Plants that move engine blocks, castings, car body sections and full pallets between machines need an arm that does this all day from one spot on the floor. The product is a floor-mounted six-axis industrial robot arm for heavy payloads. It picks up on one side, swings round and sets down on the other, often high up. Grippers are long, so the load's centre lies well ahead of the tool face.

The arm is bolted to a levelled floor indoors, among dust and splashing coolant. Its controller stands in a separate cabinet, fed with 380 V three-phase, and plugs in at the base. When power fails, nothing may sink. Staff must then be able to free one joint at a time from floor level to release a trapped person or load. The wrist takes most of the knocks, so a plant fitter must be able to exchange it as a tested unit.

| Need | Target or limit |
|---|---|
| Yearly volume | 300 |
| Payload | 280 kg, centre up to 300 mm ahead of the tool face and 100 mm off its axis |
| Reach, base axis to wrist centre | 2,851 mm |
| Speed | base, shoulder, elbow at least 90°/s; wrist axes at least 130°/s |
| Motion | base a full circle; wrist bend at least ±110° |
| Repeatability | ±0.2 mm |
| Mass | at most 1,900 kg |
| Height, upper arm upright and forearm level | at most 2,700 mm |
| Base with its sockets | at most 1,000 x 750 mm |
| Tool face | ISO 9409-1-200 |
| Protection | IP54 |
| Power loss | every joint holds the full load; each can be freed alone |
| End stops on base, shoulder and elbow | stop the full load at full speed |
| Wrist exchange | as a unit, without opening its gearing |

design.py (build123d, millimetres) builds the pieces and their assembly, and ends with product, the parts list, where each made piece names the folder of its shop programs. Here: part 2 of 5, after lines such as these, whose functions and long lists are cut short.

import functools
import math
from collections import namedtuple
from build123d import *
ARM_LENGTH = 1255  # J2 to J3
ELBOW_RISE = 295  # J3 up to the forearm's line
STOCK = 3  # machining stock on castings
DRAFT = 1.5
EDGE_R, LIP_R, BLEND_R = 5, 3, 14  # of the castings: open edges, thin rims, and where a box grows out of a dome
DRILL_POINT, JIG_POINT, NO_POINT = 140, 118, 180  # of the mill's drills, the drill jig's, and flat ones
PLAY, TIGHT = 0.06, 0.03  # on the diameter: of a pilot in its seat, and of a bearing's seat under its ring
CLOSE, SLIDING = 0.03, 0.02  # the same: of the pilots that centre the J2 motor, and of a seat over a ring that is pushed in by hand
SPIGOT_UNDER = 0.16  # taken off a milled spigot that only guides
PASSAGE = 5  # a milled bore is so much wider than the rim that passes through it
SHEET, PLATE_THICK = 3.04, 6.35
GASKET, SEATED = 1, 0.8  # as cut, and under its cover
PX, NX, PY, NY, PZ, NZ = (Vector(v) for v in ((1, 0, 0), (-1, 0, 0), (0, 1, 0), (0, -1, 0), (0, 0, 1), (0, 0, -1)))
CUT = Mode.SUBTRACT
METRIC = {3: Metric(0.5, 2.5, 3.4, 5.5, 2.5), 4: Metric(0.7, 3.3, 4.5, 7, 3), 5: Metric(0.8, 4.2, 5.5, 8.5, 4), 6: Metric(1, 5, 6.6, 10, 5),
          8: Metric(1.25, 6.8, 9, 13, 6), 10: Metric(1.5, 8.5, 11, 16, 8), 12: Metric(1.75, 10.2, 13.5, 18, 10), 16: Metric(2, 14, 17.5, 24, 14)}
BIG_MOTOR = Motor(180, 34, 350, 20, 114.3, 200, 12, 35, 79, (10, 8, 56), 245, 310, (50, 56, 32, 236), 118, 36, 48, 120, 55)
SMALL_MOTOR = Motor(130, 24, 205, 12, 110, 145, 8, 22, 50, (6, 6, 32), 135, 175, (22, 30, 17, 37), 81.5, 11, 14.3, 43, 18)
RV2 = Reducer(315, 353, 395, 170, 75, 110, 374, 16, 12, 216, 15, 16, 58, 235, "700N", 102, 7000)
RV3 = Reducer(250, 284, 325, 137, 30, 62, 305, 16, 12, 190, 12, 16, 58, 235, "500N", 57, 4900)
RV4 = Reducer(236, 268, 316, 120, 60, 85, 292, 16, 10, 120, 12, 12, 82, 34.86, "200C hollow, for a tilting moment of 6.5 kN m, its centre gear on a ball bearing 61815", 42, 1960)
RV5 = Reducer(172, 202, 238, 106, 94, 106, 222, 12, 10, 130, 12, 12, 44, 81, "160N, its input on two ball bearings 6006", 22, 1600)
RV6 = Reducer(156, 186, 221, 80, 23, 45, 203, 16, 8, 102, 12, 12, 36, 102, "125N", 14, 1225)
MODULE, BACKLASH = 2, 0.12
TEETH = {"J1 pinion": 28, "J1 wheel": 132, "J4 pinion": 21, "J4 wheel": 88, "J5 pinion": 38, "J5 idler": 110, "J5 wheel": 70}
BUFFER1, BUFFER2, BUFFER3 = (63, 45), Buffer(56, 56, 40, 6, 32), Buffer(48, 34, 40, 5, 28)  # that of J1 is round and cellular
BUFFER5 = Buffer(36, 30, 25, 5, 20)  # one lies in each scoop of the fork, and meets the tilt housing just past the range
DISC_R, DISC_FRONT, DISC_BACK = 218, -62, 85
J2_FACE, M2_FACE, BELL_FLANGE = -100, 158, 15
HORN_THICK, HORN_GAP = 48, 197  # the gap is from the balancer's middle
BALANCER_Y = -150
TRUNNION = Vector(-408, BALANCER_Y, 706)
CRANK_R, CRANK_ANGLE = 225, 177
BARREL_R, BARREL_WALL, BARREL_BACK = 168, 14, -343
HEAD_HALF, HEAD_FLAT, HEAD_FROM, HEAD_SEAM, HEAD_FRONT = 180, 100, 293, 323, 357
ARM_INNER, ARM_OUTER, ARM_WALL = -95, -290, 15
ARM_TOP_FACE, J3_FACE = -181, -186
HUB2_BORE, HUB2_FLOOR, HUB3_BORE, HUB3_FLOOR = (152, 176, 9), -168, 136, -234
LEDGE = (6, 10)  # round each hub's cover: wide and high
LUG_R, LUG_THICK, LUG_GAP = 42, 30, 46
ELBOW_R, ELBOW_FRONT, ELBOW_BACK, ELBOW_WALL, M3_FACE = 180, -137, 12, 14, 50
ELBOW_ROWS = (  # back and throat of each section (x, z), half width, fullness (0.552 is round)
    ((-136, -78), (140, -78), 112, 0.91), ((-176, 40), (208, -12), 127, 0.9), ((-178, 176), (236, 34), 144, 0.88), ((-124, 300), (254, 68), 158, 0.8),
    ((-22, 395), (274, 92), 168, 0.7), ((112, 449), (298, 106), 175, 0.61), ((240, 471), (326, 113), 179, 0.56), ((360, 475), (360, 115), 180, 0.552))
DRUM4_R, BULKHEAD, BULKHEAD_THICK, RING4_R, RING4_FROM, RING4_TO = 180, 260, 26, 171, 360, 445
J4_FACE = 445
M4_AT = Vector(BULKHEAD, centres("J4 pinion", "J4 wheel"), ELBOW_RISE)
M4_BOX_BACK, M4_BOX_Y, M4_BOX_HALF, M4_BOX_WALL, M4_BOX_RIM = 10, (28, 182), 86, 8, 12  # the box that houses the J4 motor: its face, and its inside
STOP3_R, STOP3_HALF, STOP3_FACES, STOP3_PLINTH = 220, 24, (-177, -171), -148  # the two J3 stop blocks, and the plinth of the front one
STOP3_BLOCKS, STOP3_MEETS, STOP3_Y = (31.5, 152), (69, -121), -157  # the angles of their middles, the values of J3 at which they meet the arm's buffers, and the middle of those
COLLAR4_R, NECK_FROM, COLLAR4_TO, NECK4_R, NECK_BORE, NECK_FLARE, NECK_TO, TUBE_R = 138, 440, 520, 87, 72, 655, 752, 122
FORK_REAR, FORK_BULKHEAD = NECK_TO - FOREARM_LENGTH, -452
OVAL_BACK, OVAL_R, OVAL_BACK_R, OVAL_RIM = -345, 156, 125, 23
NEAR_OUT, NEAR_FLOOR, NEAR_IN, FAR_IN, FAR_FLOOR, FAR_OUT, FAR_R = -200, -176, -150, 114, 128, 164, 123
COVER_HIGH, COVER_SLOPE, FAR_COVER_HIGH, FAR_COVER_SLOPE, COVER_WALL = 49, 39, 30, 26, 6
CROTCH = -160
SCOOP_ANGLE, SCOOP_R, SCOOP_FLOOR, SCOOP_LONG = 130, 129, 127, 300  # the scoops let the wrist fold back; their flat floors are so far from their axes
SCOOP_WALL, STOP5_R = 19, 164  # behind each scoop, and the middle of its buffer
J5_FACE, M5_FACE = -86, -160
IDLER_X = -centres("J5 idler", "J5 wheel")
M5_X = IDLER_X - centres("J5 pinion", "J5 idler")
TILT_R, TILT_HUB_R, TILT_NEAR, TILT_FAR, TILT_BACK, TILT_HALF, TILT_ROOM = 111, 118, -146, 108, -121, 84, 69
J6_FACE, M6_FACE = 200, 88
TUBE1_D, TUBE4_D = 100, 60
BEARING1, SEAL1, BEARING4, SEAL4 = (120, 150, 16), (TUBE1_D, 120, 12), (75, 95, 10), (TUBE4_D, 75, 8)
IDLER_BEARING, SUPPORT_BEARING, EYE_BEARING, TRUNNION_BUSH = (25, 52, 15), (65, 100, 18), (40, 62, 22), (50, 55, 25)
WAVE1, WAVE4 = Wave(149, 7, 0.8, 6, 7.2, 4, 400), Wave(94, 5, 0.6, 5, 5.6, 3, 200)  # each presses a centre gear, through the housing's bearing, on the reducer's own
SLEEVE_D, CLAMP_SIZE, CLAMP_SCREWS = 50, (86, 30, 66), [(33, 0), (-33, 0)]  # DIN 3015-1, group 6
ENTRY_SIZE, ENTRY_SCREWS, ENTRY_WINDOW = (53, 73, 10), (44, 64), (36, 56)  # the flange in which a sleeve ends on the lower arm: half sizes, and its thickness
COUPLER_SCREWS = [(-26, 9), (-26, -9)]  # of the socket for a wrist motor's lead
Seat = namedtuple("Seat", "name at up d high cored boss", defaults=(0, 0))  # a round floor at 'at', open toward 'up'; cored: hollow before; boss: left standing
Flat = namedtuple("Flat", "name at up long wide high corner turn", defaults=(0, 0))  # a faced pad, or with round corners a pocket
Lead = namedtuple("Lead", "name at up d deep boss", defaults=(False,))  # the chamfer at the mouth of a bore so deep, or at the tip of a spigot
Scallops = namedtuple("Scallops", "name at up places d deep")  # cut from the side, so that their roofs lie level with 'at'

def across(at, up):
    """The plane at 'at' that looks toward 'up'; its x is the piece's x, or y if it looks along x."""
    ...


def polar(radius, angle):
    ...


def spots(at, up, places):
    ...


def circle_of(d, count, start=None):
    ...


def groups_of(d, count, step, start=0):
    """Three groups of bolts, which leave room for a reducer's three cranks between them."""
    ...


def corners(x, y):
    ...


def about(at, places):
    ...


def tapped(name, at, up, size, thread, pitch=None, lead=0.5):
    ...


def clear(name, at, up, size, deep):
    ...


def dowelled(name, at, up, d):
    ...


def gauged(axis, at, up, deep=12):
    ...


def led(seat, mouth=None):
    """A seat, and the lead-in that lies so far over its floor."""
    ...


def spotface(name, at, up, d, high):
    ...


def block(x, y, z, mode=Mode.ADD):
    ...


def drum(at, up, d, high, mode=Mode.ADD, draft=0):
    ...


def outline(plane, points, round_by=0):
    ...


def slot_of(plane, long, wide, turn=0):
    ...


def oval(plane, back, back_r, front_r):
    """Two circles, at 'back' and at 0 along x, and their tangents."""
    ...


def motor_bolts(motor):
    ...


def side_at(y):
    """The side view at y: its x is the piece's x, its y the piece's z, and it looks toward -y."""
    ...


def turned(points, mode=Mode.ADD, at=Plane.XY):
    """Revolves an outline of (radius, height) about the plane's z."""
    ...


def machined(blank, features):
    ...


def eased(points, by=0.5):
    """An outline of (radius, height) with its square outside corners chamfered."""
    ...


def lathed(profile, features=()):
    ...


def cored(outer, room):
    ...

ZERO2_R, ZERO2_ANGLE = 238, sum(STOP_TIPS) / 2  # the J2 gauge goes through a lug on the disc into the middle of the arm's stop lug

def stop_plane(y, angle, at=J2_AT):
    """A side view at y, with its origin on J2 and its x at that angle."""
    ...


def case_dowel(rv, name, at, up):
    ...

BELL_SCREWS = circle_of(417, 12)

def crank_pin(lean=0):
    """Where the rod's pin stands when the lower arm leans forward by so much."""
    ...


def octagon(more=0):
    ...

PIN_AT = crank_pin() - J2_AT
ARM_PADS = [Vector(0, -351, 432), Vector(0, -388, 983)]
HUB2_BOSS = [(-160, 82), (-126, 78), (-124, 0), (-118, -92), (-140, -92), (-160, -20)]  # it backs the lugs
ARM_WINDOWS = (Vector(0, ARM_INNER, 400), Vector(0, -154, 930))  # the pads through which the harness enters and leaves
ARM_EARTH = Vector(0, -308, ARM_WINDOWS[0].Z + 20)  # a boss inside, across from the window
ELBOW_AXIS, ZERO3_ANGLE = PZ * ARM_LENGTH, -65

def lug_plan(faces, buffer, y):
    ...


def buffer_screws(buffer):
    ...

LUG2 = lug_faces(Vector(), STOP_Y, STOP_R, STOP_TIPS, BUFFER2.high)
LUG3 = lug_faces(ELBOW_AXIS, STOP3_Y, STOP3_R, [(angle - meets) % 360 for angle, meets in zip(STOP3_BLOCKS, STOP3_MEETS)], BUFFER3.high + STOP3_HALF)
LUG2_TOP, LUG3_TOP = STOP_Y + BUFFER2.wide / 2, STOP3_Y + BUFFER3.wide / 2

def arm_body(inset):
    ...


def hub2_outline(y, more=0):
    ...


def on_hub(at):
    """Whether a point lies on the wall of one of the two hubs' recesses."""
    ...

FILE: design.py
@functools.cache
def arm_outer():
    with BuildPart() as arm:
        add(arm_body(0))
        drum(PY * (ARM_INNER - 2), PY, 350, 2 + STOCK)
        drum(Vector(0, ARM_TOP_FACE - 6, ARM_LENGTH), PY, 2 * 171, 46)  # guard over the J3 bolts
        extrude(lug_plan(LUG2, BUFFER2, LUG2_TOP), LUG2_TOP - ARM_INNER + 3, NY)  # J2 stop lug
        extrude(lug_plan(LUG3, BUFFER3, LUG3_TOP), LUG3_TOP - ARM_TOP_FACE + 8, NY)  # J3 stop lug
        for window in ARM_WINDOWS:
            extrude(outline(across(window + PY * STOCK, PY), corners(ENTRY_SIZE[0] + 3, ENTRY_SIZE[1] + 3), 8), 32, NY, taper=-3)
        for y in (LUG_GAP / 2, -LUG_GAP / 2 - LUG_THICK):
            extrude(oval(stop_plane(BALANCER_Y + y, CRANK_ANGLE, Vector()).shift_origin(PIN_AT + PY * y), -90, 82, LUG_R), LUG_THICK, PY)
        for pad in ARM_PADS:
            extrude(slot_of(across(pad, NY), 72, 30), 30, PY, taper=-4)
        loft([hub2_outline(HUB2_FLOOR - LEDGE[1], -3), hub2_outline(-380, 3)], ruled=True, mode=CUT)
        drum(Vector(0, HUB3_FLOOR - LEDGE[1], ARM_LENGTH), NY, 2 * HUB3_BORE - 4, 150, CUT, draft=-DRAFT)
        mouths = [e for e in edges() if max((e @ 0).Y, (e @ 1).Y) < HUB3_FLOOR - LEDGE[1] - 1 and on_hub(e @ 0.5)]
        fillet(mouths, LIP_R)
        extrude(hub2_outline(HUB2_FLOOR, -3 - LEDGE[0]), LEDGE[1] + 1, NY, mode=CUT)
        with BuildPart():
            extrude(outline(side_at(HUB2_FLOOR + 2), HUB2_BOSS, 5), 84, NY, taper=DRAFT)
            fillet(faces().sort_by(Axis.Y)[0].edges(), LIP_R - 0.5)
        drum(Vector(0, HUB3_FLOOR, ARM_LENGTH), NY, 2 * (HUB3_BORE - 2 - LEDGE[0]), LEDGE[1] + 1, CUT, draft=-DRAFT)
        drum(HUB2_SEAT + NY * STOCK, NY, 245, 40, CUT, draft=-1)
        drum(HUB3_SEAT + NY * STOCK, NY, 222, 30, CUT, draft=-1)
    return arm.part


@functools.cache
def arm_room():
    with BuildPart() as room:
        add(arm_body(ARM_WALL))
        block((-300, 300), (-400, 0), (120, ARM_LENGTH - 100), Mode.INTERSECT)
        drum(Vector(0, 0, 14), NY, 2 * 192, 400, CUT)
        drum(Vector(0, 0, ARM_LENGTH), NY, 2 * (HUB3_BORE + 18), 400, CUT)
        block((-300, -100), (-400, 0), (100, 170), CUT)
        for window in ARM_WINDOWS:
            extrude(outline(across(Vector(0, -215, window.Z), PY), corners(*ENTRY_WINDOW), 16), 225)
        drum(ARM_EARTH, NY, 20, 16, CUT, draft=-10)
        drum(stop_plane(ARM_INNER - ARM_WALL + 1, ZERO2_ANGLE, Vector()).from_local_coords((ZERO2_R, 0)), NY, 170, 12, CUT, draft=30)  # it backs the J2 stop lug
        # the rod's eye swings in this slot
        sweep = [polar(r, a) for r, a in ((300, 135), (186, 150), (166, 172), (156, 195), (158, 215), (185, 240), (300, 240), (330, 190))]
        extrude(outline(side_at(BALANCER_Y - LUG_GAP / 2), sweep), LUG_GAP, PY)
        drum(Vector(0, 10, 0), NY, 90, 170)
        drum(Vector(0, -140, ARM_LENGTH), NY, 90, 100)
        drum(Vector(0, ARM_TOP_FACE + STOCK, ARM_LENGTH), PY, RV3.rim - 2, 190)
    return room.part


J2_OUT_BOLTS = groups_of(RV2.out_circle, RV2.out_count, 18)
J3_OUT_BOLTS = groups_of(RV3.out_circle, RV3.out_count, 20, 60)
J2_OUT_DOWELS, J3_OUT_DOWELS = [(140, 0)], [(-112, 0)]
HUB2_SEAT, HUB3_SEAT = Vector(0, -135, 0), Vector(0, -212, ARM_LENGTH)
HUB2_SCREWS, HUB3_SCREWS = [(0, 146), (132, 0), (0, -146)], [polar(118, a) for a in (-75, 0, 75)]
GREASE2, GREASE3 = (spots(seat, NY, [polar(rv.out_circle / 2, angle)])[0] for seat, rv, angle in ((HUB2_SEAT, RV2, 300), (HUB3_SEAT, RV3, 240)))  # over a crank's bore
PIN_D = EYE_BEARING[0]
PIN_SET_AT = PIN_AT + Vector(-LUG_R, -(LUG_GAP + LUG_THICK) / 2, 0)
ARM_CUTS = [
    Seat("shoulder face", PY * ARM_INNER, PY, 360, STOCK + 1, 86),
    *led(Seat("J2 carrier seat", PY * J2_FACE, PY, RV2.output + PLAY, ARM_INNER - J2_FACE, 86)),
    Seat("floor of the guard", Vector(0, ARM_TOP_FACE, ARM_LENGTH), PY, RV3.rim - 3, STOCK + 1, 86),
    Seat("inside of the guard", Vector(0, ARM_TOP_FACE, ARM_LENGTH), PY, RV3.rim + 4, 41, RV3.rim - 4),
    *led(Seat("J3 carrier seat", Vector(0, J3_FACE, ARM_LENGTH), PY, RV3.output + PLAY, ARM_TOP_FACE - J3_FACE, 86)),
    *(Flat("harness pad", window, PY, 2 * ENTRY_SIZE[0] + 10, 2 * ENTRY_SIZE[1] + 10, STOCK + 1) for window in ARM_WINDOWS),
    Seat("J2 bolt face", HUB2_SEAT, NY, 243, STOCK + 1, 86),
    Seat("J3 bolt face", HUB3_SEAT, NY, 220, STOCK + 1, 86),
    clear("J2 carrier bolts", spots(HUB2_SEAT, NY, J2_OUT_BOLTS), NY, RV2.out_bolt, 35),
    clear("J3 carrier bolts", spots(HUB3_SEAT, NY, J3_OUT_BOLTS), NY, RV3.out_bolt, 26),
    Seat("rod pin bore", PIN_AT + PY * (-LUG_GAP / 2 - LUG_THICK - 1), PY, PIN_D, LUG_GAP + 2 * LUG_THICK + 2),
    tapped("hub cover screws", spots(PY * HUB2_FLOOR, NY, HUB2_SCREWS) + spots(Vector(0, HUB3_FLOOR, ARM_LENGTH), NY, HUB3_SCREWS), NY, 6, 12),
    tapped("accessory pads", [pad + PX * x for pad in ARM_PADS for x in (22, -22)], NY, 8, 14),
    tapped("J2 grease port", [GREASE2], NY, 10, 12, 1)._replace(deep=36),
    tapped("grease port", [GREASE3], NY, 10, 29, 1),
    dowelled("J2 carrier", spots(PY * J2_FACE, PY, J2_OUT_DOWELS), PY, 10),
    dowelled("J3 carrier", spots(ELBOW_AXIS + PY * J3_FACE, PY, J3_OUT_DOWELS), PY, 10),
    gauged("J2", stop_plane(LUG2_TOP, ZERO2_ANGLE, Vector()).from_local_coords((ZERO2_R, 0)), PY),
    gauged("J3", stop_plane(LUG3_TOP, ZERO3_ANGLE, ELBOW_AXIS).from_local_coords((STOP3_R, 0)), PY),
    tapped("harness flange screws", [p for window in ARM_WINDOWS for p in spots(window, PY, corners(*ENTRY_SCREWS))], PY, 6, 12),
    *(tapped(f"{joint} buffer screws", [face.from_local_coords(p) for p in buffer_screws(buffer)], face.z_dir, buffer.screw, 14)
      for joint, lug, buffer in (("J2", LUG2, BUFFER2), ("J3", LUG3, BUFFER3)) for face in lug),
    tapped("earth screw", [ARM_EARTH], PY, 5, 8),
    tapped("pin set screw", [PIN_SET_AT], NX, 8, LUG_R - PIN_D / 2 + 3),
]


def make_lower_arm():
    return machined(cored(arm_outer(), arm_room()), ARM_CUTS)


# ================================================================ J2 motor bell, z from the disc's back outward
# Its skirt sits on the reducer's case, and is bored in one set-up with the motor's pilot: the input gear runs within 0.03 of the reducer's axis.
BELL_HIGH, BELL_SKIRT, BELL_SKIRT_R = M2_FACE - DISC_BACK, 37, 195
BELL_PILOT_TO = J2_FACE + RV2.length + 2 - DISC_BACK


@functools.cache
def bell_outer():
    return lathed([(0, -BELL_SKIRT), (BELL_SKIRT_R - 1, -BELL_SKIRT), (BELL_SKIRT_R, -STOCK), (DISC_R, -STOCK), (DISC_R - 0.5, BELL_FLANGE), (192, BELL_FLANGE), (124, BELL_HIGH - 12),
                   (122, BELL_HIGH + STOCK), (0, BELL_HIGH + STOCK)])


@functools.cache
def bell_room():
    bore = RV2.body / 2 - STOCK
    return lathed([(0, -BELL_SKIRT - 35), (bore - 2, -BELL_SKIRT - 35), (bore + 0.4, -BELL_SKIRT), (bore - 1, 0), (118, BELL_HIGH - 32), (54, BELL_HIGH - 32), (50.5, BELL_HIGH + 30), (0, BELL_HIGH + 30)])


BELL_PORTS = [Vector(0, y, BELL_HIGH) for y in (-108, 108)]  # vent and drain
BELL_CUTS = [
    Seat("flange", Vector(), NZ, 2 * DISC_R + 8, 18, boss=2 * BELL_SKIRT_R + 2),
    *led(Seat("case pilot", PZ * BELL_PILOT_TO, NZ, RV2.body + CLOSE, BELL_PILOT_TO + BELL_SKIRT, 344)),
    Seat("motor pilot", PZ * (BELL_HIGH + 1), NZ, BIG_MOTOR.pilot + CLOSE, 34, 102),
    Seat("motor seat", PZ * BELL_HIGH, PZ, 256, STOCK + 1, 102),
    Lead("motor pilot", PZ * BELL_HIGH, PZ, BIG_MOTOR.pilot + CLOSE, 30),
    clear("flange screws", spots(PZ * BELL_FLANGE, PZ, BELL_SCREWS), PZ, 8, BELL_FLANGE),
    tapped("motor screws", spots(PZ * BELL_HIGH, PZ, motor_bolts(BIG_MOTOR)), PZ, BIG_MOTOR.bolt, 24),
    tapped("grease ports", BELL_PORTS, PZ, 10, 12, 1)._replace(deep=37),
]


def make_motor_bell():
    return machined(cored(bell_outer(), bell_room()), BELL_CUTS)


# ================================================================ elbow housing, from J3
J4_LINE = across(PZ * ELBOW_RISE, PX)
ELBOW_PAD, ELBOW_TOP_PAD = Vector(130, -182, 252), Vector(282, 0, 490)
ELBOW_INLET, INLET_D, ELBOW_GLAND_D = Vector(-85, ELBOW_BACK, 235), 60, 96  # for the cables
ELBOW_GLAND_SCREWS = circle_of(78, 4)
CLAMP3 = Plane(stop_plane(ELBOW_BACK + 45, 140, Vector()).location * Pos(172, 0) * Rot(180, 0, 0))  # the pad of the harness clamp
VENT3 = Vector(184, -22, 88)  # in the throat
J4_PASSAGE = RV4.rim + PASSAGE


def m4_box(x, more, round_by, near=None):
    """A section of the J4 motor's box, so much wider than its inside."""
    near, far, half = M4_BOX_Y[0] - more if near is None else near, M4_BOX_Y[1] + more, M4_BOX_HALF + more
    return outline(Plane.YZ.offset(x), [(y, ELBOW_RISE + z) for y, z in ((near, -half), (far, -half), (far, half), (near, half))], round_by)


def elbow_body(inset):
    sections = []
    for back, throat, half, full in ELBOW_ROWS:
        back, throat = Vector(back[0], 0, back[1]), Vector(throat[0], 0, throat[1])
        middle, way, long = (back + throat) / 2, (back - throat).normalized(), (back - throat).length / 2 - inset
        ends = [way * long, PY * (half - inset), way * -long, NY * (half - inset)]
        quarters = zip(ends, [*ends[1:], ends[0]])
        sections.append(Wire([Edge.make_bezier(middle + a, middle + a + b * full, middle + b + a * full, middle + b) for a, b in quarters]))
    return Solid.make_loft(sections)

@functools.cache
def elbow_outer():
    with BuildPart() as elbow:
        add(elbow_body(0))
        block((-250, BULKHEAD - STOCK), (ELBOW_BACK + STOCK, 250), (-150, 550), CUT)
        drum(PY * (ELBOW_FRONT + 1), NY, 2 * ELBOW_R - 4, 40, CUT)
        turned([(0, ELBOW_FRONT), (ELBOW_R - 1, ELBOW_FRONT), (ELBOW_R - 1, -50), (ELBOW_R - 17, ELBOW_BACK + STOCK), (0, ELBOW_BACK + STOCK)], at=across(Vector(), PY))
        drum(PY * ELBOW_BACK, PY, 250, M3_FACE + STOCK - ELBOW_BACK, draft=4)
        turned([(0, RING4_FROM - 6), (RING4_R, RING4_FROM - 6), (RING4_R, RING4_TO - 3), (RING4_R - 3, RING4_TO), (0, RING4_TO)], at=J4_LINE)
        extrude(outline(side_at(-188), [(322, 268), (466, 268), (466, 323), (322, 323)], 3), 42, PY, taper=-DRAFT)  # J4 zero bar
        extrude(slot_of(across(ELBOW_PAD, NY), 68, 22, 8), 44, PY, taper=-6)
        extrude(slot_of(across(ELBOW_TOP_PAD, PZ), 92, 46), 30, NZ)
        for at, up in GREASE4:
            drum(at - up * 16, up, 26, 16, draft=8)
        for angle, face in zip(STOP3_BLOCKS, STOP3_FACES):
            extrude(outline(stop_plane(face, angle, Vector()), about((STOP3_R, 0), corners(STOP3_HALF, STOP3_HALF)), 3), 104, PY, taper=-1)
        plinth = about((STOP3_R + 4, 7), corners(STOP3_HALF + 8, STOP3_HALF + 6))
        extrude(outline(stop_plane(STOP3_PLINTH, STOP3_BLOCKS[0], Vector()), plinth, 5), 60, PY, taper=-1)
        extrude(outline(stop_plane(ELBOW_FRONT + 3, STOP3_BLOCKS[1], Vector()), about((STOP3_R - 40, 0), corners(40, STOP3_HALF - 2)), 3), 70, PY)
        block((-250, -215), (-200, 0), (0, 200), CUT)  # the foot in the first set-up
        extrude(slot_of(Plane(stop_plane(ELBOW_FRONT + 3, ZERO3_ANGLE, Vector()).location * Pos(STOP3_R - 29, 0)), 82, 24), 24, PY)  # ear for the J3 gauge
        extrude(outline(CLAMP3, corners(CLAMP_SIZE[0] / 2, CLAMP_SIZE[1] / 2 + 2), 4), 46, NY)
        extrude(m4_box(M4_BOX_BACK, M4_BOX_WALL, 22, -10), BULKHEAD + 10 - M4_BOX_BACK, PX)
        extrude(m4_box(M4_BOX_BACK - STOCK, M4_BOX_RIM + 1, 12, -8), 20, PX)
        extrude(outline(Plane.YZ.offset(178), [(-84, -10), (-90, 70), (-72, 122), (-6, 122), (-6, -10)], 14), 200, PX, mode=CUT)  # pocket in the throat
        drum(VENT3, NX, 18, 8, draft=-10)
    return elbow.part


@functools.cache
def elbow_hollow():
    with BuildPart() as hollow:
        add(elbow_body(ELBOW_WALL))
        low = [polar(ELBOW_R + 4, a) for a in (155, 133, 111, 89, 67, 47)]
        extrude(outline(side_at(ELBOW_BACK - ELBOW_WALL), [(-250, low[0][1]), *low, (BULKHEAD - STOCK, low[-1][1]), (BULKHEAD - STOCK, 550), (-250, 550)]), 250, NY, mode=Mode.INTERSECT)
        drum(PY * (ELBOW_FRONT + ELBOW_WALL), NY, 2 * (ELBOW_R - 2 + ELBOW_WALL), 60, CUT)  # it keeps the wall round the recess for the arm's guard
        drum(ELBOW_INLET, NY, ELBOW_GLAND_D + 2, ELBOW_WALL + 6, CUT, draft=3)  # it backs the gland's screws
    return hollow.part


@functools.cache
def elbow_room():
    seat, wall = J3_FACE + RV3.rim_to, BULKHEAD + BULKHEAD_THICK
    with BuildPart() as room:
        extrude(m4_box(M4_BOX_BACK - 60, 0, 12), BULKHEAD - STOCK - M4_BOX_BACK + 60, PX)
        window = [(x, ELBOW_RISE + z) for x, z in ((36, -62), (BULKHEAD - STOCK - 1, -62), (BULKHEAD - STOCK - 1, 62), (36, 62))]
        extrude(outline(side_at(-32), window, 20), 72, PY)
        drum(ELBOW_INLET + NY * 26, PY, INLET_D, 82)
        rim = (RV3.rim + PASSAGE) / 2 - STOCK
        turned([(0, -240), (rim, -240), (rim, seat - STOCK), (RV3.body / 2 - STOCK, seat - STOCK), (RV3.body / 2 - STOCK, seat + 32),
                (156, seat + 32), (162, seat + 40), (162, -50), (149, -2), (112, -2), (110, 14), (88, 14), (86, 26), (42, 26), (42, 240), (0, 240)], at=across(Vector(), PY))
        turned([(0, BULKHEAD - 12), (27, BULKHEAD - 12), (27, wall), (150, wall), (156, wall + 6), (156, 324), (150, 330), (RV4.body / 2 - STOCK, 330),
                (RV4.body / 2 - STOCK, RING4_FROM + STOCK), (J4_PASSAGE / 2 - STOCK, RING4_FROM + STOCK), (J4_PASSAGE / 2 - STOCK, RING4_TO + 70), (0, RING4_TO + 70)], at=J4_LINE)
        drum(M4_AT - PX * 40, PX, 58, 70)
    return room.part


J3_CASE_BOLTS = circle_of(RV3.case_circle, RV3.case_count)
J4_CASE_BOLTS = circle_of(RV4.case_circle, RV4.case_count)
J3_SEAT, J4_SEAT = PY * (J3_FACE + RV3.rim_to), Vector(J4_FACE - RV4.rim_to, 0, ELBOW_RISE)
M4_COVER_AT, M4_COVER_HALF = Vector(M4_BOX_BACK, sum(M4_BOX_Y) / 2, ELBOW_RISE), ((M4_BOX_Y[1] - M4_BOX_Y[0]) / 2 + M4_BOX_RIM - 0.5, M4_BOX_HALF + M4_BOX_RIM)
M4_COVER_SCREWS = [(a * (M4_COVER_HALF[0] - 6 - 2 * abs(b)), b * (M4_COVER_HALF[1] - 6 - 2 * abs(a))) for a in (-1, 0, 1) for b in (-1, 0, 1) if a or b]
WAVE4_FLOOR = BULKHEAD + BULKHEAD_THICK - BEARING4[2] - WAVE4.fitted
DRAIN3 = Vector(-95, ELBOW_BACK + STOCK, -110)
GREASE4 = [(Vector(308, 0, ELBOW_RISE) + way * (DRUM4_R + 7), way) for way in (Vector(0, *polar(1, 35)), Vector(0, *polar(1, -35)))]
ELBOW_CUTS = [
    Seat("J3 case seat", J3_SEAT, NY, RV3.rim + PASSAGE, J3_SEAT.Y - ELBOW_FRONT + 1, 276),
    *led(Seat("J3 case pilot", J3_SEAT + PY * 33, NY, RV3.body + PLAY, 33, 276)),
    Seat("J3 motor seat", PY * M3_FACE, PY, 254, STOCK + 1, 82),
    *led(Seat("J3 motor pilot", PY * (M3_FACE - 6), PY, BIG_MOTOR.pilot + CLOSE, 6, 82)),
    Seat("gland seat", ELBOW_INLET, PY, ELBOW_GLAND_D + 8, STOCK + 1, INLET_D - 2),
    Seat("J4 rim passage", J4_SEAT + PX * STOCK, PX, J4_PASSAGE, 104, J4_PASSAGE - 8),
    Seat("J4 case seat", J4_SEAT, PX, J4_PASSAGE, STOCK + 1, 260),
    *led(Seat("J4 case pilot", J4_SEAT - PX * 31, PX, RV4.body + PLAY, 31, 260)),
    *led(Seat("bearing seat", Vector(WAVE4_FLOOR, 0, ELBOW_RISE), PX, BEARING4[1] + SLIDING, BEARING4[2] + WAVE4.fitted + 1, 52), BEARING4[2] + WAVE4.fitted),
    *led(Seat("seal seat", Vector(WAVE4_FLOOR - SEAL4[2] - 1, 0, ELBOW_RISE), PX, SEAL4[1], SEAL4[2] + 1, 52)),
    Seat("tube clearance", Vector(BULKHEAD - STOCK - 1, 0, ELBOW_RISE), PX, TUBE4_D + 4, 9, 52),
    Flat("J4 motor cover seat", M4_COVER_AT + PY * 12, NX, 2 * M4_COVER_HALF[0] + 25, 2 * M4_COVER_HALF[1] + 70, STOCK + 1, 31.5),
    Seat("J4 motor opening", M4_AT, NX, 84, STOCK + 1, 56),
    Flat("J4 motor seat", M4_AT, NX, 137, 137, STOCK + 1, 31.5),
    *led(Seat("J4 motor pilot", M4_AT + PX * 5, NX, SMALL_MOTOR.pilot + PLAY, 5, 56)),
    case_dowel(RV3, "J3 case", J3_SEAT, NY),
    case_dowel(RV4, "J4 case", J4_SEAT, PX),
    gauged("J3", stop_plane(ELBOW_FRONT + 27, ZERO3_ANGLE, Vector()).from_local_coords((STOP3_R, 0)), PY, 25),
    gauged("J4", Vector(RING4_FROM - 14, DRUM4_R - 1, ELBOW_RISE), PY, 10)._replace(lead=2),
    tapped("J3 case bolts", spots(J3_SEAT, NY, J3_CASE_BOLTS), NY, RV3.case_bolt, 22),
    tapped("J3 motor screws", spots(PY * M3_FACE, PY, motor_bolts(BIG_MOTOR)), PY, BIG_MOTOR.bolt, 24),
    tapped("J4 case bolts", spots(J4_SEAT, PX, J4_CASE_BOLTS), PX, RV4.case_bolt, 20),
    tapped("J4 motor screws", spots(M4_AT, NX, motor_bolts(SMALL_MOTOR)), NX, SMALL_MOTOR.bolt, 17),
    tapped("J4 motor cover screws", spots(M4_COVER_AT, NX, M4_COVER_SCREWS), NX, 5, 12),
    tapped("gland screws", spots(ELBOW_INLET, PY, ELBOW_GLAND_SCREWS), PY, 6, 13),
    tapped("clamp screws", [CLAMP3.from_local_coords(p) for p in CLAMP_SCREWS], PY, 6, 16),
    tapped("J3 vent", [VENT3], PX, 10, 12, 1)._replace(deep=62),
    tapped("accessory pad", spots(ELBOW_PAD, NY, [polar(r, 8) for r in (22, -22)]), NY, 8, 12),
    tapped("accessory pad", spots(ELBOW_TOP_PAD, PZ, [(28, 0), (-28, 0)]), PZ, 10, 16),
    tapped("J3 drain", [DRAIN3], PY, 10, 20, 1),
    *(tapped("J4 grease port", [at], up, 10, 34, 1) for at, up in GREASE4),
]


def make_elbow_housing():
    return machined(cored(cored(elbow_outer(), elbow_hollow()), elbow_room()), ELBOW_CUTS)


# ================================================================ forearm neck, z along J4 from J3, y up
NECK_SEAT, NECK_BRIM_R = J4_FACE + 36, RV4.rim / 2 - 1  # the brim closes the ring round the J4 bolts


@functools.cache
def neck_outer():
    with BuildPart() as neck:
        with BuildSketch(Plane.XZ):
            with BuildLine():
                Polyline((COLLAR4_R - 5, COLLAR4_TO), (COLLAR4_R, COLLAR4_TO - 6), (COLLAR4_R, RING4_TO + 2), (NECK_BRIM_R, RING4_TO + 1), (NECK_BRIM_R, NECK_FROM - STOCK),
                         (0, NECK_FROM - STOCK), (0, NECK_TO + STOCK), (TUBE_R, NECK_TO + STOCK), (TUBE_R, NECK_TO - 4))
                Spline((TUBE_R, NECK_TO - 4), (104, 706), (NECK4_R, NECK_FLARE), tangents=((-0.3, -1), (0, -1)))
                Line((NECK4_R, NECK_FLARE), (NECK4_R, 566))
                Spline((NECK4_R, 566), (96, 540), (118, 526), (COLLAR4_R - 5, COLLAR4_TO), tangents=((0, -1), (1, -0.4)))
            make_face()
        revolve(axis=Axis.Z)
        for side in (1, -1):
            extrude(slot_of(across(Vector(0, side * 136, 726), side * PY), 44, 34, 90), -42, taper=-DRAFT)
        extrude(slot_of(across(Vector(-157, 0, 491), NX), 42, 34, 90), 28, PX, taper=-3)  # J4 zero lug
    return neck.part


@functools.cache
def neck_room():
    with BuildPart() as room:
        turned([(0, NECK_FROM - 50), (27, NECK_FROM - 50), (27, NECK_SEAT + STOCK), (112, NECK_SEAT + STOCK), (118, NECK_SEAT + 9), (118, 502), (84, 521),
                (NECK_BORE, 545), (NECK_BORE, NECK_TO + 60), (0, NECK_TO + 60)])
    return room.part


J4_OUT_BOLTS, J4_OUT_DOWELS = circle_of(RV4.out_circle, RV4.out_count, 0), [(96, 0)]
TUBE4_SCREWS = circle_of(76, 4)
# The wrist is bolted on as a unit, from outside: five bolts on either side of the two pads, their heads in scallops of the flare
FORK_CIRCLE, FORK_PILOT, FORK_GRIP, SCALLOP_D = 216, 150, 22, 63
FORK_ANGLES = [side + 33 * k for side in (0, 180) for k in range(-2, 3)]
FORK_BOLTS, FORK_DOWELS = [polar(FORK_CIRCLE / 2, a) for a in FORK_ANGLES], [polar(93, a) for a in (50, -50)]
NECK_CUTS = [
    Seat("carrier seat", PZ * J4_FACE, NZ, RV4.output + PLAY, J4_FACE - NECK_FROM + STOCK + 1, 52),
    Seat("collar face", PZ * NECK_FROM, NZ, 2 * NECK_BRIM_R + 8, STOCK + 1, RV4.output),
    Lead("collar face", PZ * NECK_FROM, NZ, RV4.output + PLAY, J4_FACE - NECK_FROM),
    Seat("cable tube bore", PZ * (NECK_SEAT + 1), NZ, TUBE4_D + PLAY, NECK_SEAT + 2 - J4_FACE, 52),
    Seat("fork face", PZ * NECK_TO, PZ, 2 * TUBE_R + 40, STOCK + 1, 142),
    *led(Seat("fork pilot", PZ * (NECK_TO - 7), PZ, FORK_PILOT + PLAY, 7, 142)),
    Seat("bolt face", PZ * NECK_SEAT, PZ, 141, STOCK + 1, 52),
    Lead("cable tube bore", PZ * NECK_SEAT, PZ, TUBE4_D + PLAY, 4),
    dowelled("carrier", spots(PZ * J4_FACE, NZ, J4_OUT_DOWELS), NZ, 10),
    dowelled("fork", spots(PZ * NECK_TO, PZ, FORK_DOWELS), PZ, 10),
    gauged("J4", Vector(COLLAR4_R, 0, 465), PX),
    clear("carrier bolts", spots(PZ * J4_FACE, PZ, J4_OUT_BOLTS), NZ, RV4.out_bolt, NECK_SEAT - J4_FACE),
    tapped("cable tube screws", spots(PZ * NECK_SEAT, PZ, TUBE4_SCREWS), PZ, 5, 12),
    Scallops("fork bolt seats", PZ * (NECK_TO - FORK_GRIP), PZ, [polar((FORK_CIRCLE - METRIC[12].head - 1 + SCALLOP_D) / 2, a) for a in FORK_ANGLES], SCALLOP_D, 40),
    clear("fork bolts", spots(PZ * NECK_TO, PZ, FORK_BOLTS), PZ, 12, FORK_GRIP),
]


def make_forearm_neck():
    return machined(cored(neck_outer(), neck_room()), NECK_CUTS)


# ================================================================ fork, from J5
AXLE_SEAT, AXLE_PILOT = Vector(IDLER_X, -186, 0), 20
M5_AT, J5_SEAT = Vector(M5_X, M5_FACE, 0), PY * (J5_FACE - RV5.rim_from)
COUPLERS = [Plane((x, FAR_FLOOR + STOCK, z), x_dir=way, z_dir=PY) for x, z, way in ((-120, -58, NX), (-165, 58, PX))]  # the sockets of the J5 and J6 motors


def scoop_planes():
    """Each has its z along a scoop, and its x toward the scoop's floor."""
    ways = [[Vector(x, 0, z) for x, z in (polar(1, side * SCOOP_ANGLE), polar(1, side * (SCOOP_ANGLE + 90)))] for side in (1, -1)]
    return [Plane((0, 0, 0), x_dir=down, z_dir=along) for along, down in ways]


STOP5_SEATS = [Plane(scoop.from_local_coords((SCOOP_FLOOR, 0, STOP5_R)), x_dir=scoop.z_dir, z_dir=-scoop.x_dir) for scoop in scoop_planes()]


def rim_screws(back_r, front_r):
    """Eight screws round an oval cover, 12 inside its edge."""
    lean = math.asin((front_r - back_r) / -OVAL_BACK)
    flank = [(x, (front_r - 12 + x * math.sin(lean)) / math.cos(lean)) for x in (-96, -268)]
    half = [polar(front_r - 12, 46), *flank, (OVAL_BACK + polar(back_r - 12, 134)[0], polar(back_r - 12, 134)[1])]
    return half + [(x, -z) for x, z in half]


@functools.cache
def fork_outer():
    with BuildPart() as fork:
        extrude(oval(side_at(NEAR_IN), OVAL_BACK, OVAL_BACK_R + 2, FAR_R + 2), FAR_IN - NEAR_IN, PY)
        block((CROTCH, 200), (NEAR_IN, FAR_IN), (-200, 200), CUT)
        with BuildSketch(*scoop_planes()):
            Circle(SCOOP_R)
            Rectangle(2 * SCOOP_FLOOR, 3 * SCOOP_R, mode=Mode.INTERSECT)
        extrude(amount=SCOOP_LONG, mode=CUT)
        loft([oval(side_at(NEAR_OUT - STOCK), OVAL_BACK, OVAL_BACK_R, OVAL_R), oval(side_at(NEAR_IN), OVAL_BACK, OVAL_BACK_R + 2, OVAL_R + 8)], ruled=True)
        loft([oval(side_at(FAR_IN), OVAL_BACK, OVAL_BACK_R + 2, FAR_R + 2), oval(side_at(FAR_OUT + STOCK), OVAL_BACK, OVAL_BACK_R, FAR_R)], ruled=True)
        extrude(outline(across(Vector(OVAL_R + 8.5, NEAR_IN - 20, 0), PX), corners(19, 22), 4), 16, NX)  # it stands on this pad while its neck is faced
        turned([(0, FORK_REAR - 6), (FORK_PILOT / 2 + STOCK, FORK_REAR - 6), (FORK_PILOT / 2 + STOCK, FORK_REAR - STOCK), (TUBE_R, FORK_REAR - STOCK), (TUBE_R + 2, OVAL_BACK), (0, OVAL_BACK)], at=across(Vector(), PX))
    return fork.part


@functools.cache
def fork_room():
    with BuildPart() as room:
        with BuildSketch(side_at(M5_FACE + STOCK)):
            with Locations((OVAL_BACK + 6, 0)):
                Circle(107)
            Polygon((OVAL_BACK, -106), (-252, -106), (-210, -40), (-210, 40), (-252, 106), (OVAL_BACK, 106), align=None)  # the ridge between the scoops feeds the near cheek
        extrude(amount=FAR_FLOOR + 5 - M5_FACE - STOCK, dir=PY)
        for scoop in scoop_planes():
            drum(Vector(), scoop.z_dir, 2 * (SCOOP_R + SCOOP_WALL), SCOOP_LONG, CUT)
        turned([(0, FORK_REAR - 70), (62, FORK_REAR - 70), (62, FORK_BULKHEAD), (108, FORK_BULKHEAD), (108, OVAL_BACK - 10), (0, OVAL_BACK - 10)], at=across(Vector(), PX))
        extrude(oval(side_at(FAR_FLOOR + STOCK), OVAL_BACK, OVAL_BACK_R - OVAL_RIM, FAR_R - OVAL_RIM), 80, PY)
        with BuildPart():
            extrude(oval(side_at(NEAR_FLOOR), OVAL_BACK, OVAL_BACK_R - OVAL_RIM, OVAL_R - OVAL_RIM), 70, NY)
            drum(Vector(IDLER_X, NEAR_FLOOR, 0), NY, 52, NEAR_FLOOR - AXLE_SEAT.Y + STOCK, CUT, draft=5)
            drum(Vector(M5_X, NEAR_FLOOR, 0), NY, 168, 9, CUT, draft=5)  # it keeps the motor's screw holes out of the grease
            drum(PY * NEAR_FLOOR, NY, RV5.rim + 10, NEAR_FLOOR - J5_SEAT.Y + STOCK, CUT, draft=5)  # the case bolts take 2.3 diameters of thread
        drum(PY * (NEAR_IN + 5), NY, RV5.body - 2 * STOCK, 50)
        drum(PY * (FAR_IN - 5), PY, 66, 40)
        drum(Vector(M5_X, M5_FACE + 10, 0), NY, 70, 40)
        for z in (82, -82):  # they even the wall at the root of the cheek
            drum(Vector(CROTCH - 36, NEAR_FLOOR - 2, z), PY, 40, 32, draft=4)
        for at in spots(PX * (FORK_BULKHEAD - 1), PX, FORK_BOLTS):  # they keep the threads of the neck's bolts blind
            drum(at, PX, 30, 16, CUT, draft=8)
    return room.part


J5_CASE_BOLTS = circle_of(RV5.case_circle, RV5.case_count)
SUPPORT_PILOT, SUPPORT_SCREWS = 72, circle_of(92, 6)
GEAR_COVER_SCREWS, CABLE_COVER_SCREWS = rim_screws(OVAL_BACK_R, OVAL_R), rim_screws(OVAL_BACK_R, FAR_R)
GREASE5 = [(Vector(0, -186, 0) + up * (OVAL_R + 3), up) for up in (PZ, NZ)]
FORK_CUTS = [
    Flat("gear cover seat", Vector(OVAL_BACK / 2 + 15, NEAR_OUT, 0), NY, 650, 2 * OVAL_R + 10, STOCK + 1),
    Seat("J5 case seat", J5_SEAT, NY, RV5.rim + 14, STOCK + 1, 194),
    *led(Seat("J5 case pilot", PY * (NEAR_IN + 1), NY, RV5.body + PLAY, NEAR_IN + 1 - J5_SEAT.Y, 194)),
    Flat("idler boss", AXLE_SEAT, NY, 60, 60, STOCK + 1),
    *led(Seat("idler axle pilot", AXLE_SEAT + PY * 8, NY, AXLE_PILOT, 8)),
    Flat("cable cover seat", Vector(OVAL_BACK / 2, FAR_OUT, 0), PY, 620, 2 * OVAL_BACK_R + 10, STOCK + 1),
    Seat("support shaft seat", PY * FAR_FLOOR, PY, 120, STOCK + 1, 64),
    *led(Seat("support shaft pilot", PY * (FAR_IN - 1), PY, SUPPORT_PILOT + PLAY, FAR_FLOOR - FAR_IN + 1, 64)),
    Seat("J5 motor seat", M5_AT, PY, 170, STOCK + 1, 68),
    *led(Seat("J5 motor pilot", M5_AT - PY * 5, PY, SMALL_MOTOR.pilot + PLAY, 5, 68)),
    *led(Seat("neck face", PX * FORK_REAR, NX, 2 * TUBE_R + 8, 7, boss=FORK_PILOT - SPIGOT_UNDER), 6),
    tapped("neck bolts", spots(PX * FORK_REAR, NX, FORK_BOLTS), NX, 12, 31),
    dowelled("neck", spots(PX * FORK_REAR, NX, FORK_DOWELS), NX, 10),
    tapped("J5 case bolts", spots(J5_SEAT, NY, J5_CASE_BOLTS), NY, RV5.case_bolt, 25.5)._replace(deep=28, point=NO_POINT),
    case_dowel(RV5, "J5 case", J5_SEAT, NY),
    gauged("J5", Vector(0, 140, FAR_R + 1), PZ)._replace(lead=1.5),
    tapped("socket screws", [socket.from_local_coords(p) for socket in COUPLERS for p in COUPLER_SCREWS], PY, 4, 9),
    tapped("idler axle screw", [AXLE_SEAT + PY * 8], NY, 10, 20),
    tapped("gear cover screws", spots(PY * NEAR_OUT, NY, GEAR_COVER_SCREWS), NY, 8, 15),
    tapped("cable cover screws", spots(PY * FAR_OUT, PY, CABLE_COVER_SCREWS), PY, 8, 15),
    tapped("support shaft screws", spots(PY * FAR_FLOOR, PY, SUPPORT_SCREWS), PY, 8, 19),
    tapped("J5 motor screws", spots(M5_AT, PY, motor_bolts(SMALL_MOTOR)), PY, SMALL_MOTOR.bolt, 16),
    *(tapped("J5 buffer screws", [seat.from_local_coords(p) for p in buffer_screws(BUFFER5)], seat.z_dir, BUFFER5.screw, 14) for seat in STOP5_SEATS),
    *(tapped("J5 grease port", [at], up, 10, 29, 1) for at, up in GREASE5),
]


def make_fork():
    return machined(cored(fork_outer(), fork_room()), FORK_CUTS)


# ================================================================ oval covers and their gaskets, z out from the rim
COVER_SEAT, GEAR_DISH, CABLE_DISH = 8, (OVAL_R, COVER_HIGH, COVER_SLOPE), (FAR_R, FAR_COVER_HIGH, FAR_COVER_SLOPE)


def dish(front_r, high, slope, inset=0, wall=0):
    """A cover's outside, or its inside so much smaller."""
    brim = [oval(Plane.XY.offset(z), OVAL_BACK, OVAL_BACK_R - inset + more, front_r - inset + more) for z, more in ((-STOCK, 0.2), (3, 0))]
    fall = slope * (high - wall - 3) / (high - 3)
    return Solid.make_loft([s.wire() for s in (*brim, oval(Plane.XY.offset(high - wall), OVAL_BACK, OVAL_BACK_R - inset - fall, front_r - inset - fall))], ruled=True)


def cover_room(front_r, high, slope):
    with BuildPart() as room:
        add(dish(front_r, high, slope, 1.3 * COVER_WALL, COVER_WALL))
        for x, y in rim_screws(OVAL_BACK_R, front_r):
            drum(Vector(x, y, -STOCK), PZ, 26, high, CUT, draft=-2)
        extrude(oval(Plane.XY.offset(-STOCK), OVAL_BACK, OVAL_BACK_R - 30, front_r - 30), 30, NZ, taper=5)  # the core's print
    return room.part


def cover_cuts(front_r):
    at = spots(PZ * COVER_SEAT, PZ, rim_screws(OVAL_BACK_R, front_r))
    return [Flat("rim", PX * (OVAL_BACK / 2 + 15), NZ, 670, 2 * front_r + 16, STOCK + 1), spotface("screw heads", at, PZ, 16, 24), clear("screws", at, PZ, 8, COVER_SEAT)]


def make_gear_cover():
    return machined(cored(dish(*GEAR_DISH), cover_room(*GEAR_DISH)), cover_cuts(OVAL_R))


def make_cable_cover():
    return machined(cored(dish(*CABLE_DISH), cover_room(*CABLE_DISH)), cover_cuts(FAR_R))


def oval_gasket(front_r):
    with BuildPart() as gasket:
        with BuildSketch():
            add(oval(Plane.XY, OVAL_BACK, OVAL_BACK_R - 1, front_r - 1))
            add(oval(Plane.XY, OVAL_BACK, OVAL_BACK_R - OVAL_RIM, front_r - OVAL_RIM), mode=CUT)
            with Locations(*rim_screws(OVAL_BACK_R, front_r)):
                Circle(METRIC[8].clear / 2, mode=CUT)
        extrude(amount=GASKET)
    return gasket.part


def make_gear_cover_gasket():
    return oval_gasket(OVAL_R)


def make_cable_cover_gasket():
    return oval_gasket(FAR_R)


# ================================================================ tilt housing, from J5
J5_LEDGE, J6_SEAT = PY * (J5_FACE - 5), PX * (J6_FACE - RV6.rim_to)
CAP_Y = (-TILT_HALF, 101)
GREASE6, DRAIN6 = Vector(108, 0, 128), Vector(108, 0, 0.5 - TILT_R)


@functools.cache
def tilt_outer():
    with BuildPart() as tilt:
        drum(PY * TILT_NEAR, PY, 2 * TILT_HUB_R, TILT_R + STOCK - TILT_NEAR)
        fillet(edges().filter_by(GeomType.CIRCLE), 4)
        turned([(0, 0), (TILT_R - 6, 0), (TILT_R, 110), (TILT_R, J6_SEAT.X + STOCK), (0, J6_SEAT.X + STOCK)], at=across(Vector(), PX))
        extrude(outline(Plane.YZ, [(CAP_Y[0], -TILT_HALF), (CAP_Y[1], -TILT_HALF), (CAP_Y[1], TILT_HALF), (CAP_Y[0], TILT_HALF)], 8), STOCK - TILT_BACK, NX)
        extrude(slot_of(Plane(GREASE6), 34, 22), 30, NZ, taper=-22)
        for x in (-22, 4):  # ribs under the hub
            extrude(outline(Plane.XY.offset(-TILT_HUB_R - 6), [(x, TILT_NEAR + 12), (x + 10, TILT_NEAR + 12), (x + 10, TILT_FAR - 12), (x, TILT_FAR - 12)], 3), 12, PZ, taper=-8)
    return tilt.part


@functools.cache
def tilt_room():
    far = TILT_FAR - SUPPORT_BEARING[2] - 4
    with BuildPart() as room:
        drum(PY * (1 - TILT_ROOM), PY, 2 * TILT_HUB_R - 28, far + TILT_ROOM - 2)
        block((M6_FACE - STOCK, 200), (-100, 100), (-120, 120), CUT)
        extrude(outline(Plane.YZ.offset(M6_FACE - STOCK), [(-TILT_ROOM, -TILT_ROOM), (far, -TILT_ROOM), (far, TILT_ROOM), (-TILT_ROOM, TILT_ROOM)], 10), 260, NX)
        turned([(0, M6_FACE - 10), (35, M6_FACE - 10), (35, 104), (58, 104), (60, 117), (RV6.body / 2 - STOCK, 117), (RV6.body / 2 - STOCK, 210), (0, 210)], at=across(Vector(), PX))
        drum(PY * (far - 5), PY, SUPPORT_BEARING[1] - 12, 70)
        drum(J5_LEDGE + NY * STOCK, NY, RV5.body + 8, 100)
    return room.part


J5_OUT_BOLTS, J5_OUT_DOWELS = groups_of(RV5.out_circle, RV5.out_count, 19, 60), [(-42, 0)]
J6_CASE_BOLTS = circle_of(RV6.case_circle, RV6.case_count)
CAP_SCREWS = [(sum(CAP_Y) / 2 + a * ((CAP_Y[1] - CAP_Y[0]) / 2 - 9), b * (TILT_HALF - 9)) for a in (-1, 0, 1) for b in (-1, 0, 1) if a or b]
TILT_CUTS = [
    Seat("ledge", J5_LEDGE, NY, RV5.body + PASSAGE, STOCK + 1),
    *led(Seat("J5 carrier seat", PY * J5_FACE, NY, RV5.output + PLAY, J5_FACE - J5_LEDGE.Y)),
    Seat("far face", PY * TILT_FAR, PY, 2 * TILT_HUB_R + 8, TILT_R + STOCK + 1 - TILT_FAR, 86),
    *led(Seat("bearing seat", PY * (TILT_FAR - SUPPORT_BEARING[2]), PY, SUPPORT_BEARING[1] - TIGHT, SUPPORT_BEARING[2], 86)),
    Seat("J6 case seat", J6_SEAT, PX, 2 * TILT_R + 8, STOCK + 1, 178),
    *led(Seat("J6 case pilot", PX * 118, PX, RV6.body + PLAY, J6_SEAT.X - 118, 178)),
    Flat("cap seat", Vector(TILT_BACK, sum(CAP_Y) / 2, 0), NX, 200, 184, STOCK + 1),
    Flat("J6 motor seat", PX * M6_FACE, NX, 137, 137, STOCK + 1, 31.5),
    *led(Seat("J6 motor pilot", PX * (M6_FACE + 5), NX, SMALL_MOTOR.pilot + PLAY, 5, 68)),
    tapped("J5 carrier bolts", spots(PY * J5_FACE, NY, J5_OUT_BOLTS), NY, RV5.out_bolt, 22),
    tapped("J6 case bolts", spots(J6_SEAT, PX, J6_CASE_BOLTS), PX, RV6.case_bolt, 19),
    dowelled("J5 carrier", spots(PY * J5_FACE, NY, J5_OUT_DOWELS), NY, 8),
    case_dowel(RV6, "J6 case", J6_SEAT, PX),
    gauged("J5", Vector(0, 96, TILT_HUB_R), PZ),
    gauged("J6", Vector(FAR_R + 11, TILT_R, 0), PY, 10),
    tapped("J6 motor screws", spots(PX * M6_FACE, NX, motor_bolts(SMALL_MOTOR)), NX, SMALL_MOTOR.bolt, 16),
    tapped("cap screws", spots(PX * TILT_BACK, NX, CAP_SCREWS), NX, 5, 12),
    tapped("J6 grease port", [GREASE6], PZ, 10, 10, 1)._replace(deep=72),
    tapped("J6 grease port", [DRAIN6], NZ, 10, 10, 1)._replace(deep=55),
]


def make_tilt_housing():
    return machined(cored(tilt_outer(), tilt_room()), TILT_CUTS)


# ================================================================ balancer, x along it from the trunnions
BARREL_BORE = 2 * (BARREL_R - BARREL_WALL) + 4
TRUNNION_BOSS = HORN_GAP - 2
HEAD_BOLTS = [(a, b) for x, y in ((164, 94), (94, 164)) for a, b in corners(x, y)]
GUIDE_TUBE, GUIDE_TO, PISTON_BUSH = (25.4, 4.762), 45, (25, 28, 25)  # a tube's outside and wall; a bush's bore, outside and length
ROD_TUBE, ROD_TO, GUIDE_RING, WIPER = (50.8, 9.525), 378, (50, 55, 40), (50, 60, 7)
GUIDE_D, ROD_D = PISTON_BUSH[0] - 0.04, GUIDE_RING[0] - 0.05  # ground, then chromed
SPRING_FROM, SPRING_TO, PISTON_RIM, HEAD_STEP = -300, 343, 10, 4
PISTON_BACK = SPRING_FROM - PLATE_THICK - PISTON_RIM
ROD_FROM = PISTON_BACK + PISTON_BUSH[2] + 1
# Four nested springs, right- and left-handed in turn, pull 28 kN with the arm upright and 46 kN with it level: 5.1 kN m on J2 at a lean of 30 degrees, 9.8 at 90
# They are sized for cyclic load (EN 13906-1, with the curvature factor): from upright to level the shear rises by 300 MPa, to 760 in the outer one and 780 in the others,
# and at the end of the stroke each is still 38 mm or more off solid. The maker coils them hot from 51CrV4, and presets and peens them
Spring = namedtuple("Spring", "outside wire coils free start end")
SPRINGS = {name: Spring(*sizes, SPRING_FROM + step, SPRING_TO - k * HEAD_STEP)
           for k, (name, step, *sizes) in enumerate((("Outer", 0, 297, 28, 10, 1060), ("Middle", 5, 235, 22, 12.5, 1070), ("Inner", 10, 185, 17, 15.5, 1060), ("Core", 20, 135, 12, 20.5, 1055)))}
SPRING_PILOTS = [s.outside - 2 * s.wire - 3 for s in SPRINGS.values()]
SPRING_GUIDE = (146.05, 3.175, 300)  # a greased tube between the two slender springs, which keeps them from buckling: outside, wall and length
GUIDE_RING_AT, EYE_THICK, EYE_R = HEAD_SEAM - 18, 38, 46
PIN_REACH = (crank_pin() - TRUNNION).length
BARREL_PADS = [Vector(x, 0, BARREL_R + 13) for x in (-196, 184)]

@functools.cache
def barrel_outer():
    with BuildPart() as barrel:
        turned([(0, BARREL_BACK), (BARREL_R - 2, BARREL_BACK), (BARREL_R, HEAD_FROM - 52), (HEAD_HALF - 2, HEAD_FROM - 6), (HEAD_HALF - 2, HEAD_FROM + 1), (0, HEAD_FROM + 1)], at=across(Vector(), PX))
        fillet(edges().filter_by(GeomType.CIRCLE).sort_by(Axis.X)[0], 30)
        extrude(outline(Plane.YZ.offset(HEAD_FROM), octagon(), 5), HEAD_SEAM + STOCK - HEAD_FROM, PX)
        for side in (PY, NY):
            drum(side * 150, side, 104, TRUNNION_BOSS + STOCK - 150, draft=6)
        for pad in BARREL_PADS:
            extrude(slot_of(Plane(pad), 104, 40), 24, NZ)
    return barrel.part


@functools.cache
def barrel_room():
    r, floor = BARREL_R - BARREL_WALL - 1, BARREL_BACK + 16
    with BuildPart() as room:
        turned([(0, floor + 7), (28, floor + 7), (36, floor), (r - 16, floor + 2), (r, floor + 16), (r, HEAD_SEAM + 200), (0, HEAD_SEAM + 200)], at=across(Vector(), PX))
    return room.part


BARREL_CUTS = [
    Seat("head face", PX * HEAD_SEAM, PX, 424, STOCK + 1, 304),
    *led(Seat("head pilot", PX * (HEAD_SEAM - 8), PX, BARREL_BORE + PLAY, 8, 304)),
    *(Flat("trunnion boss", side * TRUNNION_BOSS, side, 110, 110, STOCK + 1) for side in (PY, NY)),
    *(cut for side in (PY, NY) for cut in led(Seat("trunnion bush seat", side * (TRUNNION_BOSS - TRUNNION_BUSH[2] - 2), side, TRUNNION_BUSH[1], TRUNNION_BUSH[2] + 2))),
    clear("head bolts", spots(PX * HEAD_SEAM, PX, HEAD_BOLTS), PX, 12, HEAD_SEAM - HEAD_FROM),
    *led(Seat("guide tube seat", PX * (BARREL_BACK + 25), NX, GUIDE_D + 0.14, 26), 25),
    tapped("lifting pads", [p for pad in BARREL_PADS for p in spots(pad, PZ, [(28, 0), (-28, 0)])], PZ, 12, 16),
    tapped("jack screws", spots(PX * BARREL_BACK, NX, [(70, 0), (-70, 0)]), NX, 16, 20, 1.5),  # two screws push the piston until the eye meets its pin
]


def make_balancer_barrel():
    return machined(cored(barrel_outer(), barrel_room()), BARREL_CUTS)


HEAD_RING_D, HEAD_NOSE = 76, HEAD_FRONT + 4  # the ring round the rod's wiper, and its face
WIPER_AT = HEAD_NOSE - WIPER[2] - 1
HEAD_SPIGOT, HEAD_BOSS = 6, (PX * SPRINGS["Core"].end, NX, SPRING_PILOTS[-1], SPRINGS["Core"].end - GUIDE_RING_AT + STOCK)


@functools.cache
def head_outer():
    with BuildPart() as head:
        extrude(outline(Plane.YZ.offset(HEAD_SEAM - STOCK), octagon(), 5), HEAD_FRONT - HEAD_SEAM + STOCK, PX, taper=1.2)
        drum(PX * HEAD_SEAM, NX, BARREL_BORE + 6, HEAD_SPIGOT, draft=3)
        drum(*HEAD_BOSS, draft=6)
        drum(PX * HEAD_FRONT, PX, HEAD_RING_D, HEAD_NOSE - HEAD_FRONT, draft=20)
    return head.part


@functools.cache
def head_room():
    with BuildPart() as room:
        drum(PX * SPRING_TO, NX, SPRINGS["Outer"].outside + 4, SPRING_TO - HEAD_SEAM + HEAD_SPIGOT, draft=-DRAFT)
        drum(PX * (HEAD_SEAM - HEAD_SPIGOT), NX, SPRINGS["Outer"].outside, 45, draft=3)
        for spring, pilot in zip(SPRINGS.values(), SPRING_PILOTS):  # each step centres one spring and seats the next
            drum(PX * spring.end, NX, pilot, HEAD_STEP, CUT, draft=6)
        drum(*HEAD_BOSS, CUT, draft=6)
        drum(PX * (GUIDE_RING_AT - STOCK - 1), PX, GUIDE_RING[1] - 6, 80, draft=DRAFT)
    return room.part


HEAD_CUTS = [
    *led(Seat("joint face", PX * HEAD_SEAM, NX, 424, 18, boss=BARREL_BORE - SPIGOT_UNDER), 6),
    Seat("guide ring face", PX * GUIDE_RING_AT, NX, 90, STOCK + 1, 44),
    *led(Seat("guide ring seat", PX * (WIPER_AT + 1), NX, GUIDE_RING[1], WIPER_AT + 1 - GUIDE_RING_AT, 36)),
    *led(Seat("wiper seat", PX * WIPER_AT, PX, WIPER[1], WIPER[2] + 2, 42), WIPER[2] + 1),
    tapped("bolts", spots(PX * HEAD_SEAM, NX, HEAD_BOLTS), NX, 12, 23),
]


def make_balancer_head():
    return machined(cored(head_outer(), head_room()), HEAD_CUTS)


# Those of J1 and J4 are the gear sets that are sold for the hollow reducers; those of J5 are stock gears, with their bores finished by the seller.
FIT = 0.02  # a ground bore over its shaft
COLLAR = 4  # a motor's shaft stands out of a collar, on which its pinion stops
Gear = namedtuple("Gear", "teeth start end bore blank key cuts")
Centre = namedtuple("Centre", "at flange pilot circle bolt bearing bore")  # the hollow input of a reducer, and the face that its wheel sits on
CENTRE1, CENTRE4 = Centre(178, 176, 130, 156, 8, BEARING1, TUBE1_D + 4), Centre(125, 120, 82, 104, 6, BEARING4, TUBE4_D + 4)
WHEEL_WIDE, TRAIN_WIDE, TRAIN_Y = 20, 18, -204
INPUT5_D, INPUT5_KEY = 25, (8, 7, 16)
PINION_SEATS = {"J1": 109, "J4": 53, "J5": SMALL_MOTOR.shaft_length - COLLAR + 1}
IDLER_LIP, IDLER_BORE = 3, IDLER_BEARING[1] - 0.02


def tip_d(name):
    return MODULE * (TEETH[name] + 2)


def keyway_to(shaft, key):
    return shaft / 2 + (2.8 if key[1] == 6 else 3.3)


def pinion(name, motor, hub, long, wide, recess, seat):
    """It is keyed, and a screw in the shaft's centre hole draws it against the collar. The screw bears at 'seat': on a web, or on a washer if the bore goes through."""
    r, tip, floor = (motor.shaft + FIT) / 2, tip_d(name) / 2, motor.shaft_length - COLLAR + 1
    web = [(METRIC[motor.bolt].clear / 2, z) for z in (seat, floor)] * (seat > floor)
    blank = [(r, 0), (hub / 2, 0), (hub / 2, long - wide), (tip, long - wide), (tip, long), (recess / 2, long), (recess / 2, seat), *web, (r, floor)]
    return Gear(TEETH[name], long - wide, long, 2 * r, eased(blank), (motor.key[0] + FIT, keyway_to(motor.shaft, motor.key), floor), [])


def wheel_blank(name, bore, wide):
    r, tip = bore / 2, tip_d(name) / 2
    return [(r + 0.6, 0), (tip, 0), (tip, wide), (r + 0.6, wide), (r, wide - 0.6), (r, 0.6)]


def centre_wheel(name, centre):
    """The screws' heads lie in a recess of its web."""
    web, recess, r = WHEEL_WIDE - centre.bolt - 1, centre.circle / 2 + centre.bolt + 3, (centre.pilot + FIT) / 2
    blank = [*wheel_blank(name, 2 * r, WHEEL_WIDE)[:3], (recess + 1, WHEEL_WIDE), (recess, web + 1), (recess - 1, web), *wheel_blank(name, 2 * r, web)[3:]]
    return Gear(TEETH[name], 0, WHEEL_WIDE, 2 * r, blank, None, [clear("screws", spots(PZ * web, PZ, circle_of(centre.circle, 6)), PZ, centre.bolt, web)])


GEARS = {
    "J1 pinion": pinion("J1 pinion", BIG_MOTOR, 50, 118, WHEEL_WIDE + 4, 20, PINION_SEATS["J1"]),
    "J1 wheel": centre_wheel("J1 wheel", CENTRE1),
    "J4 pinion": pinion("J4 pinion", SMALL_MOTOR, 36, 57, WHEEL_WIDE + 2, 15, PINION_SEATS["J4"]),
    "J4 wheel": centre_wheel("J4 wheel", CENTRE4),
    "J5 pinion": pinion("J5 pinion", SMALL_MOTOR, 40, M5_FACE - COLLAR - TRAIN_Y + TRAIN_WIDE, TRAIN_WIDE, 32, PINION_SEATS["J5"]),
    "J5 idler": Gear(TEETH["J5 idler"], 0, TRAIN_WIDE, IDLER_BORE,
                     [*wheel_blank("J5 idler", IDLER_BORE, TRAIN_WIDE)[1:-1], (IDLER_BORE / 2, IDLER_LIP), (23, IDLER_LIP), (23, 0)], None, []),
    "J5 wheel": Gear(TEETH["J5 wheel"], 0, TRAIN_WIDE, INPUT5_D + FIT, wheel_blank("J5 wheel", INPUT5_D + FIT, TRAIN_WIDE), (INPUT5_KEY[0] + FIT, keyway_to(INPUT5_D, INPUT5_KEY), TRAIN_WIDE), []),
}
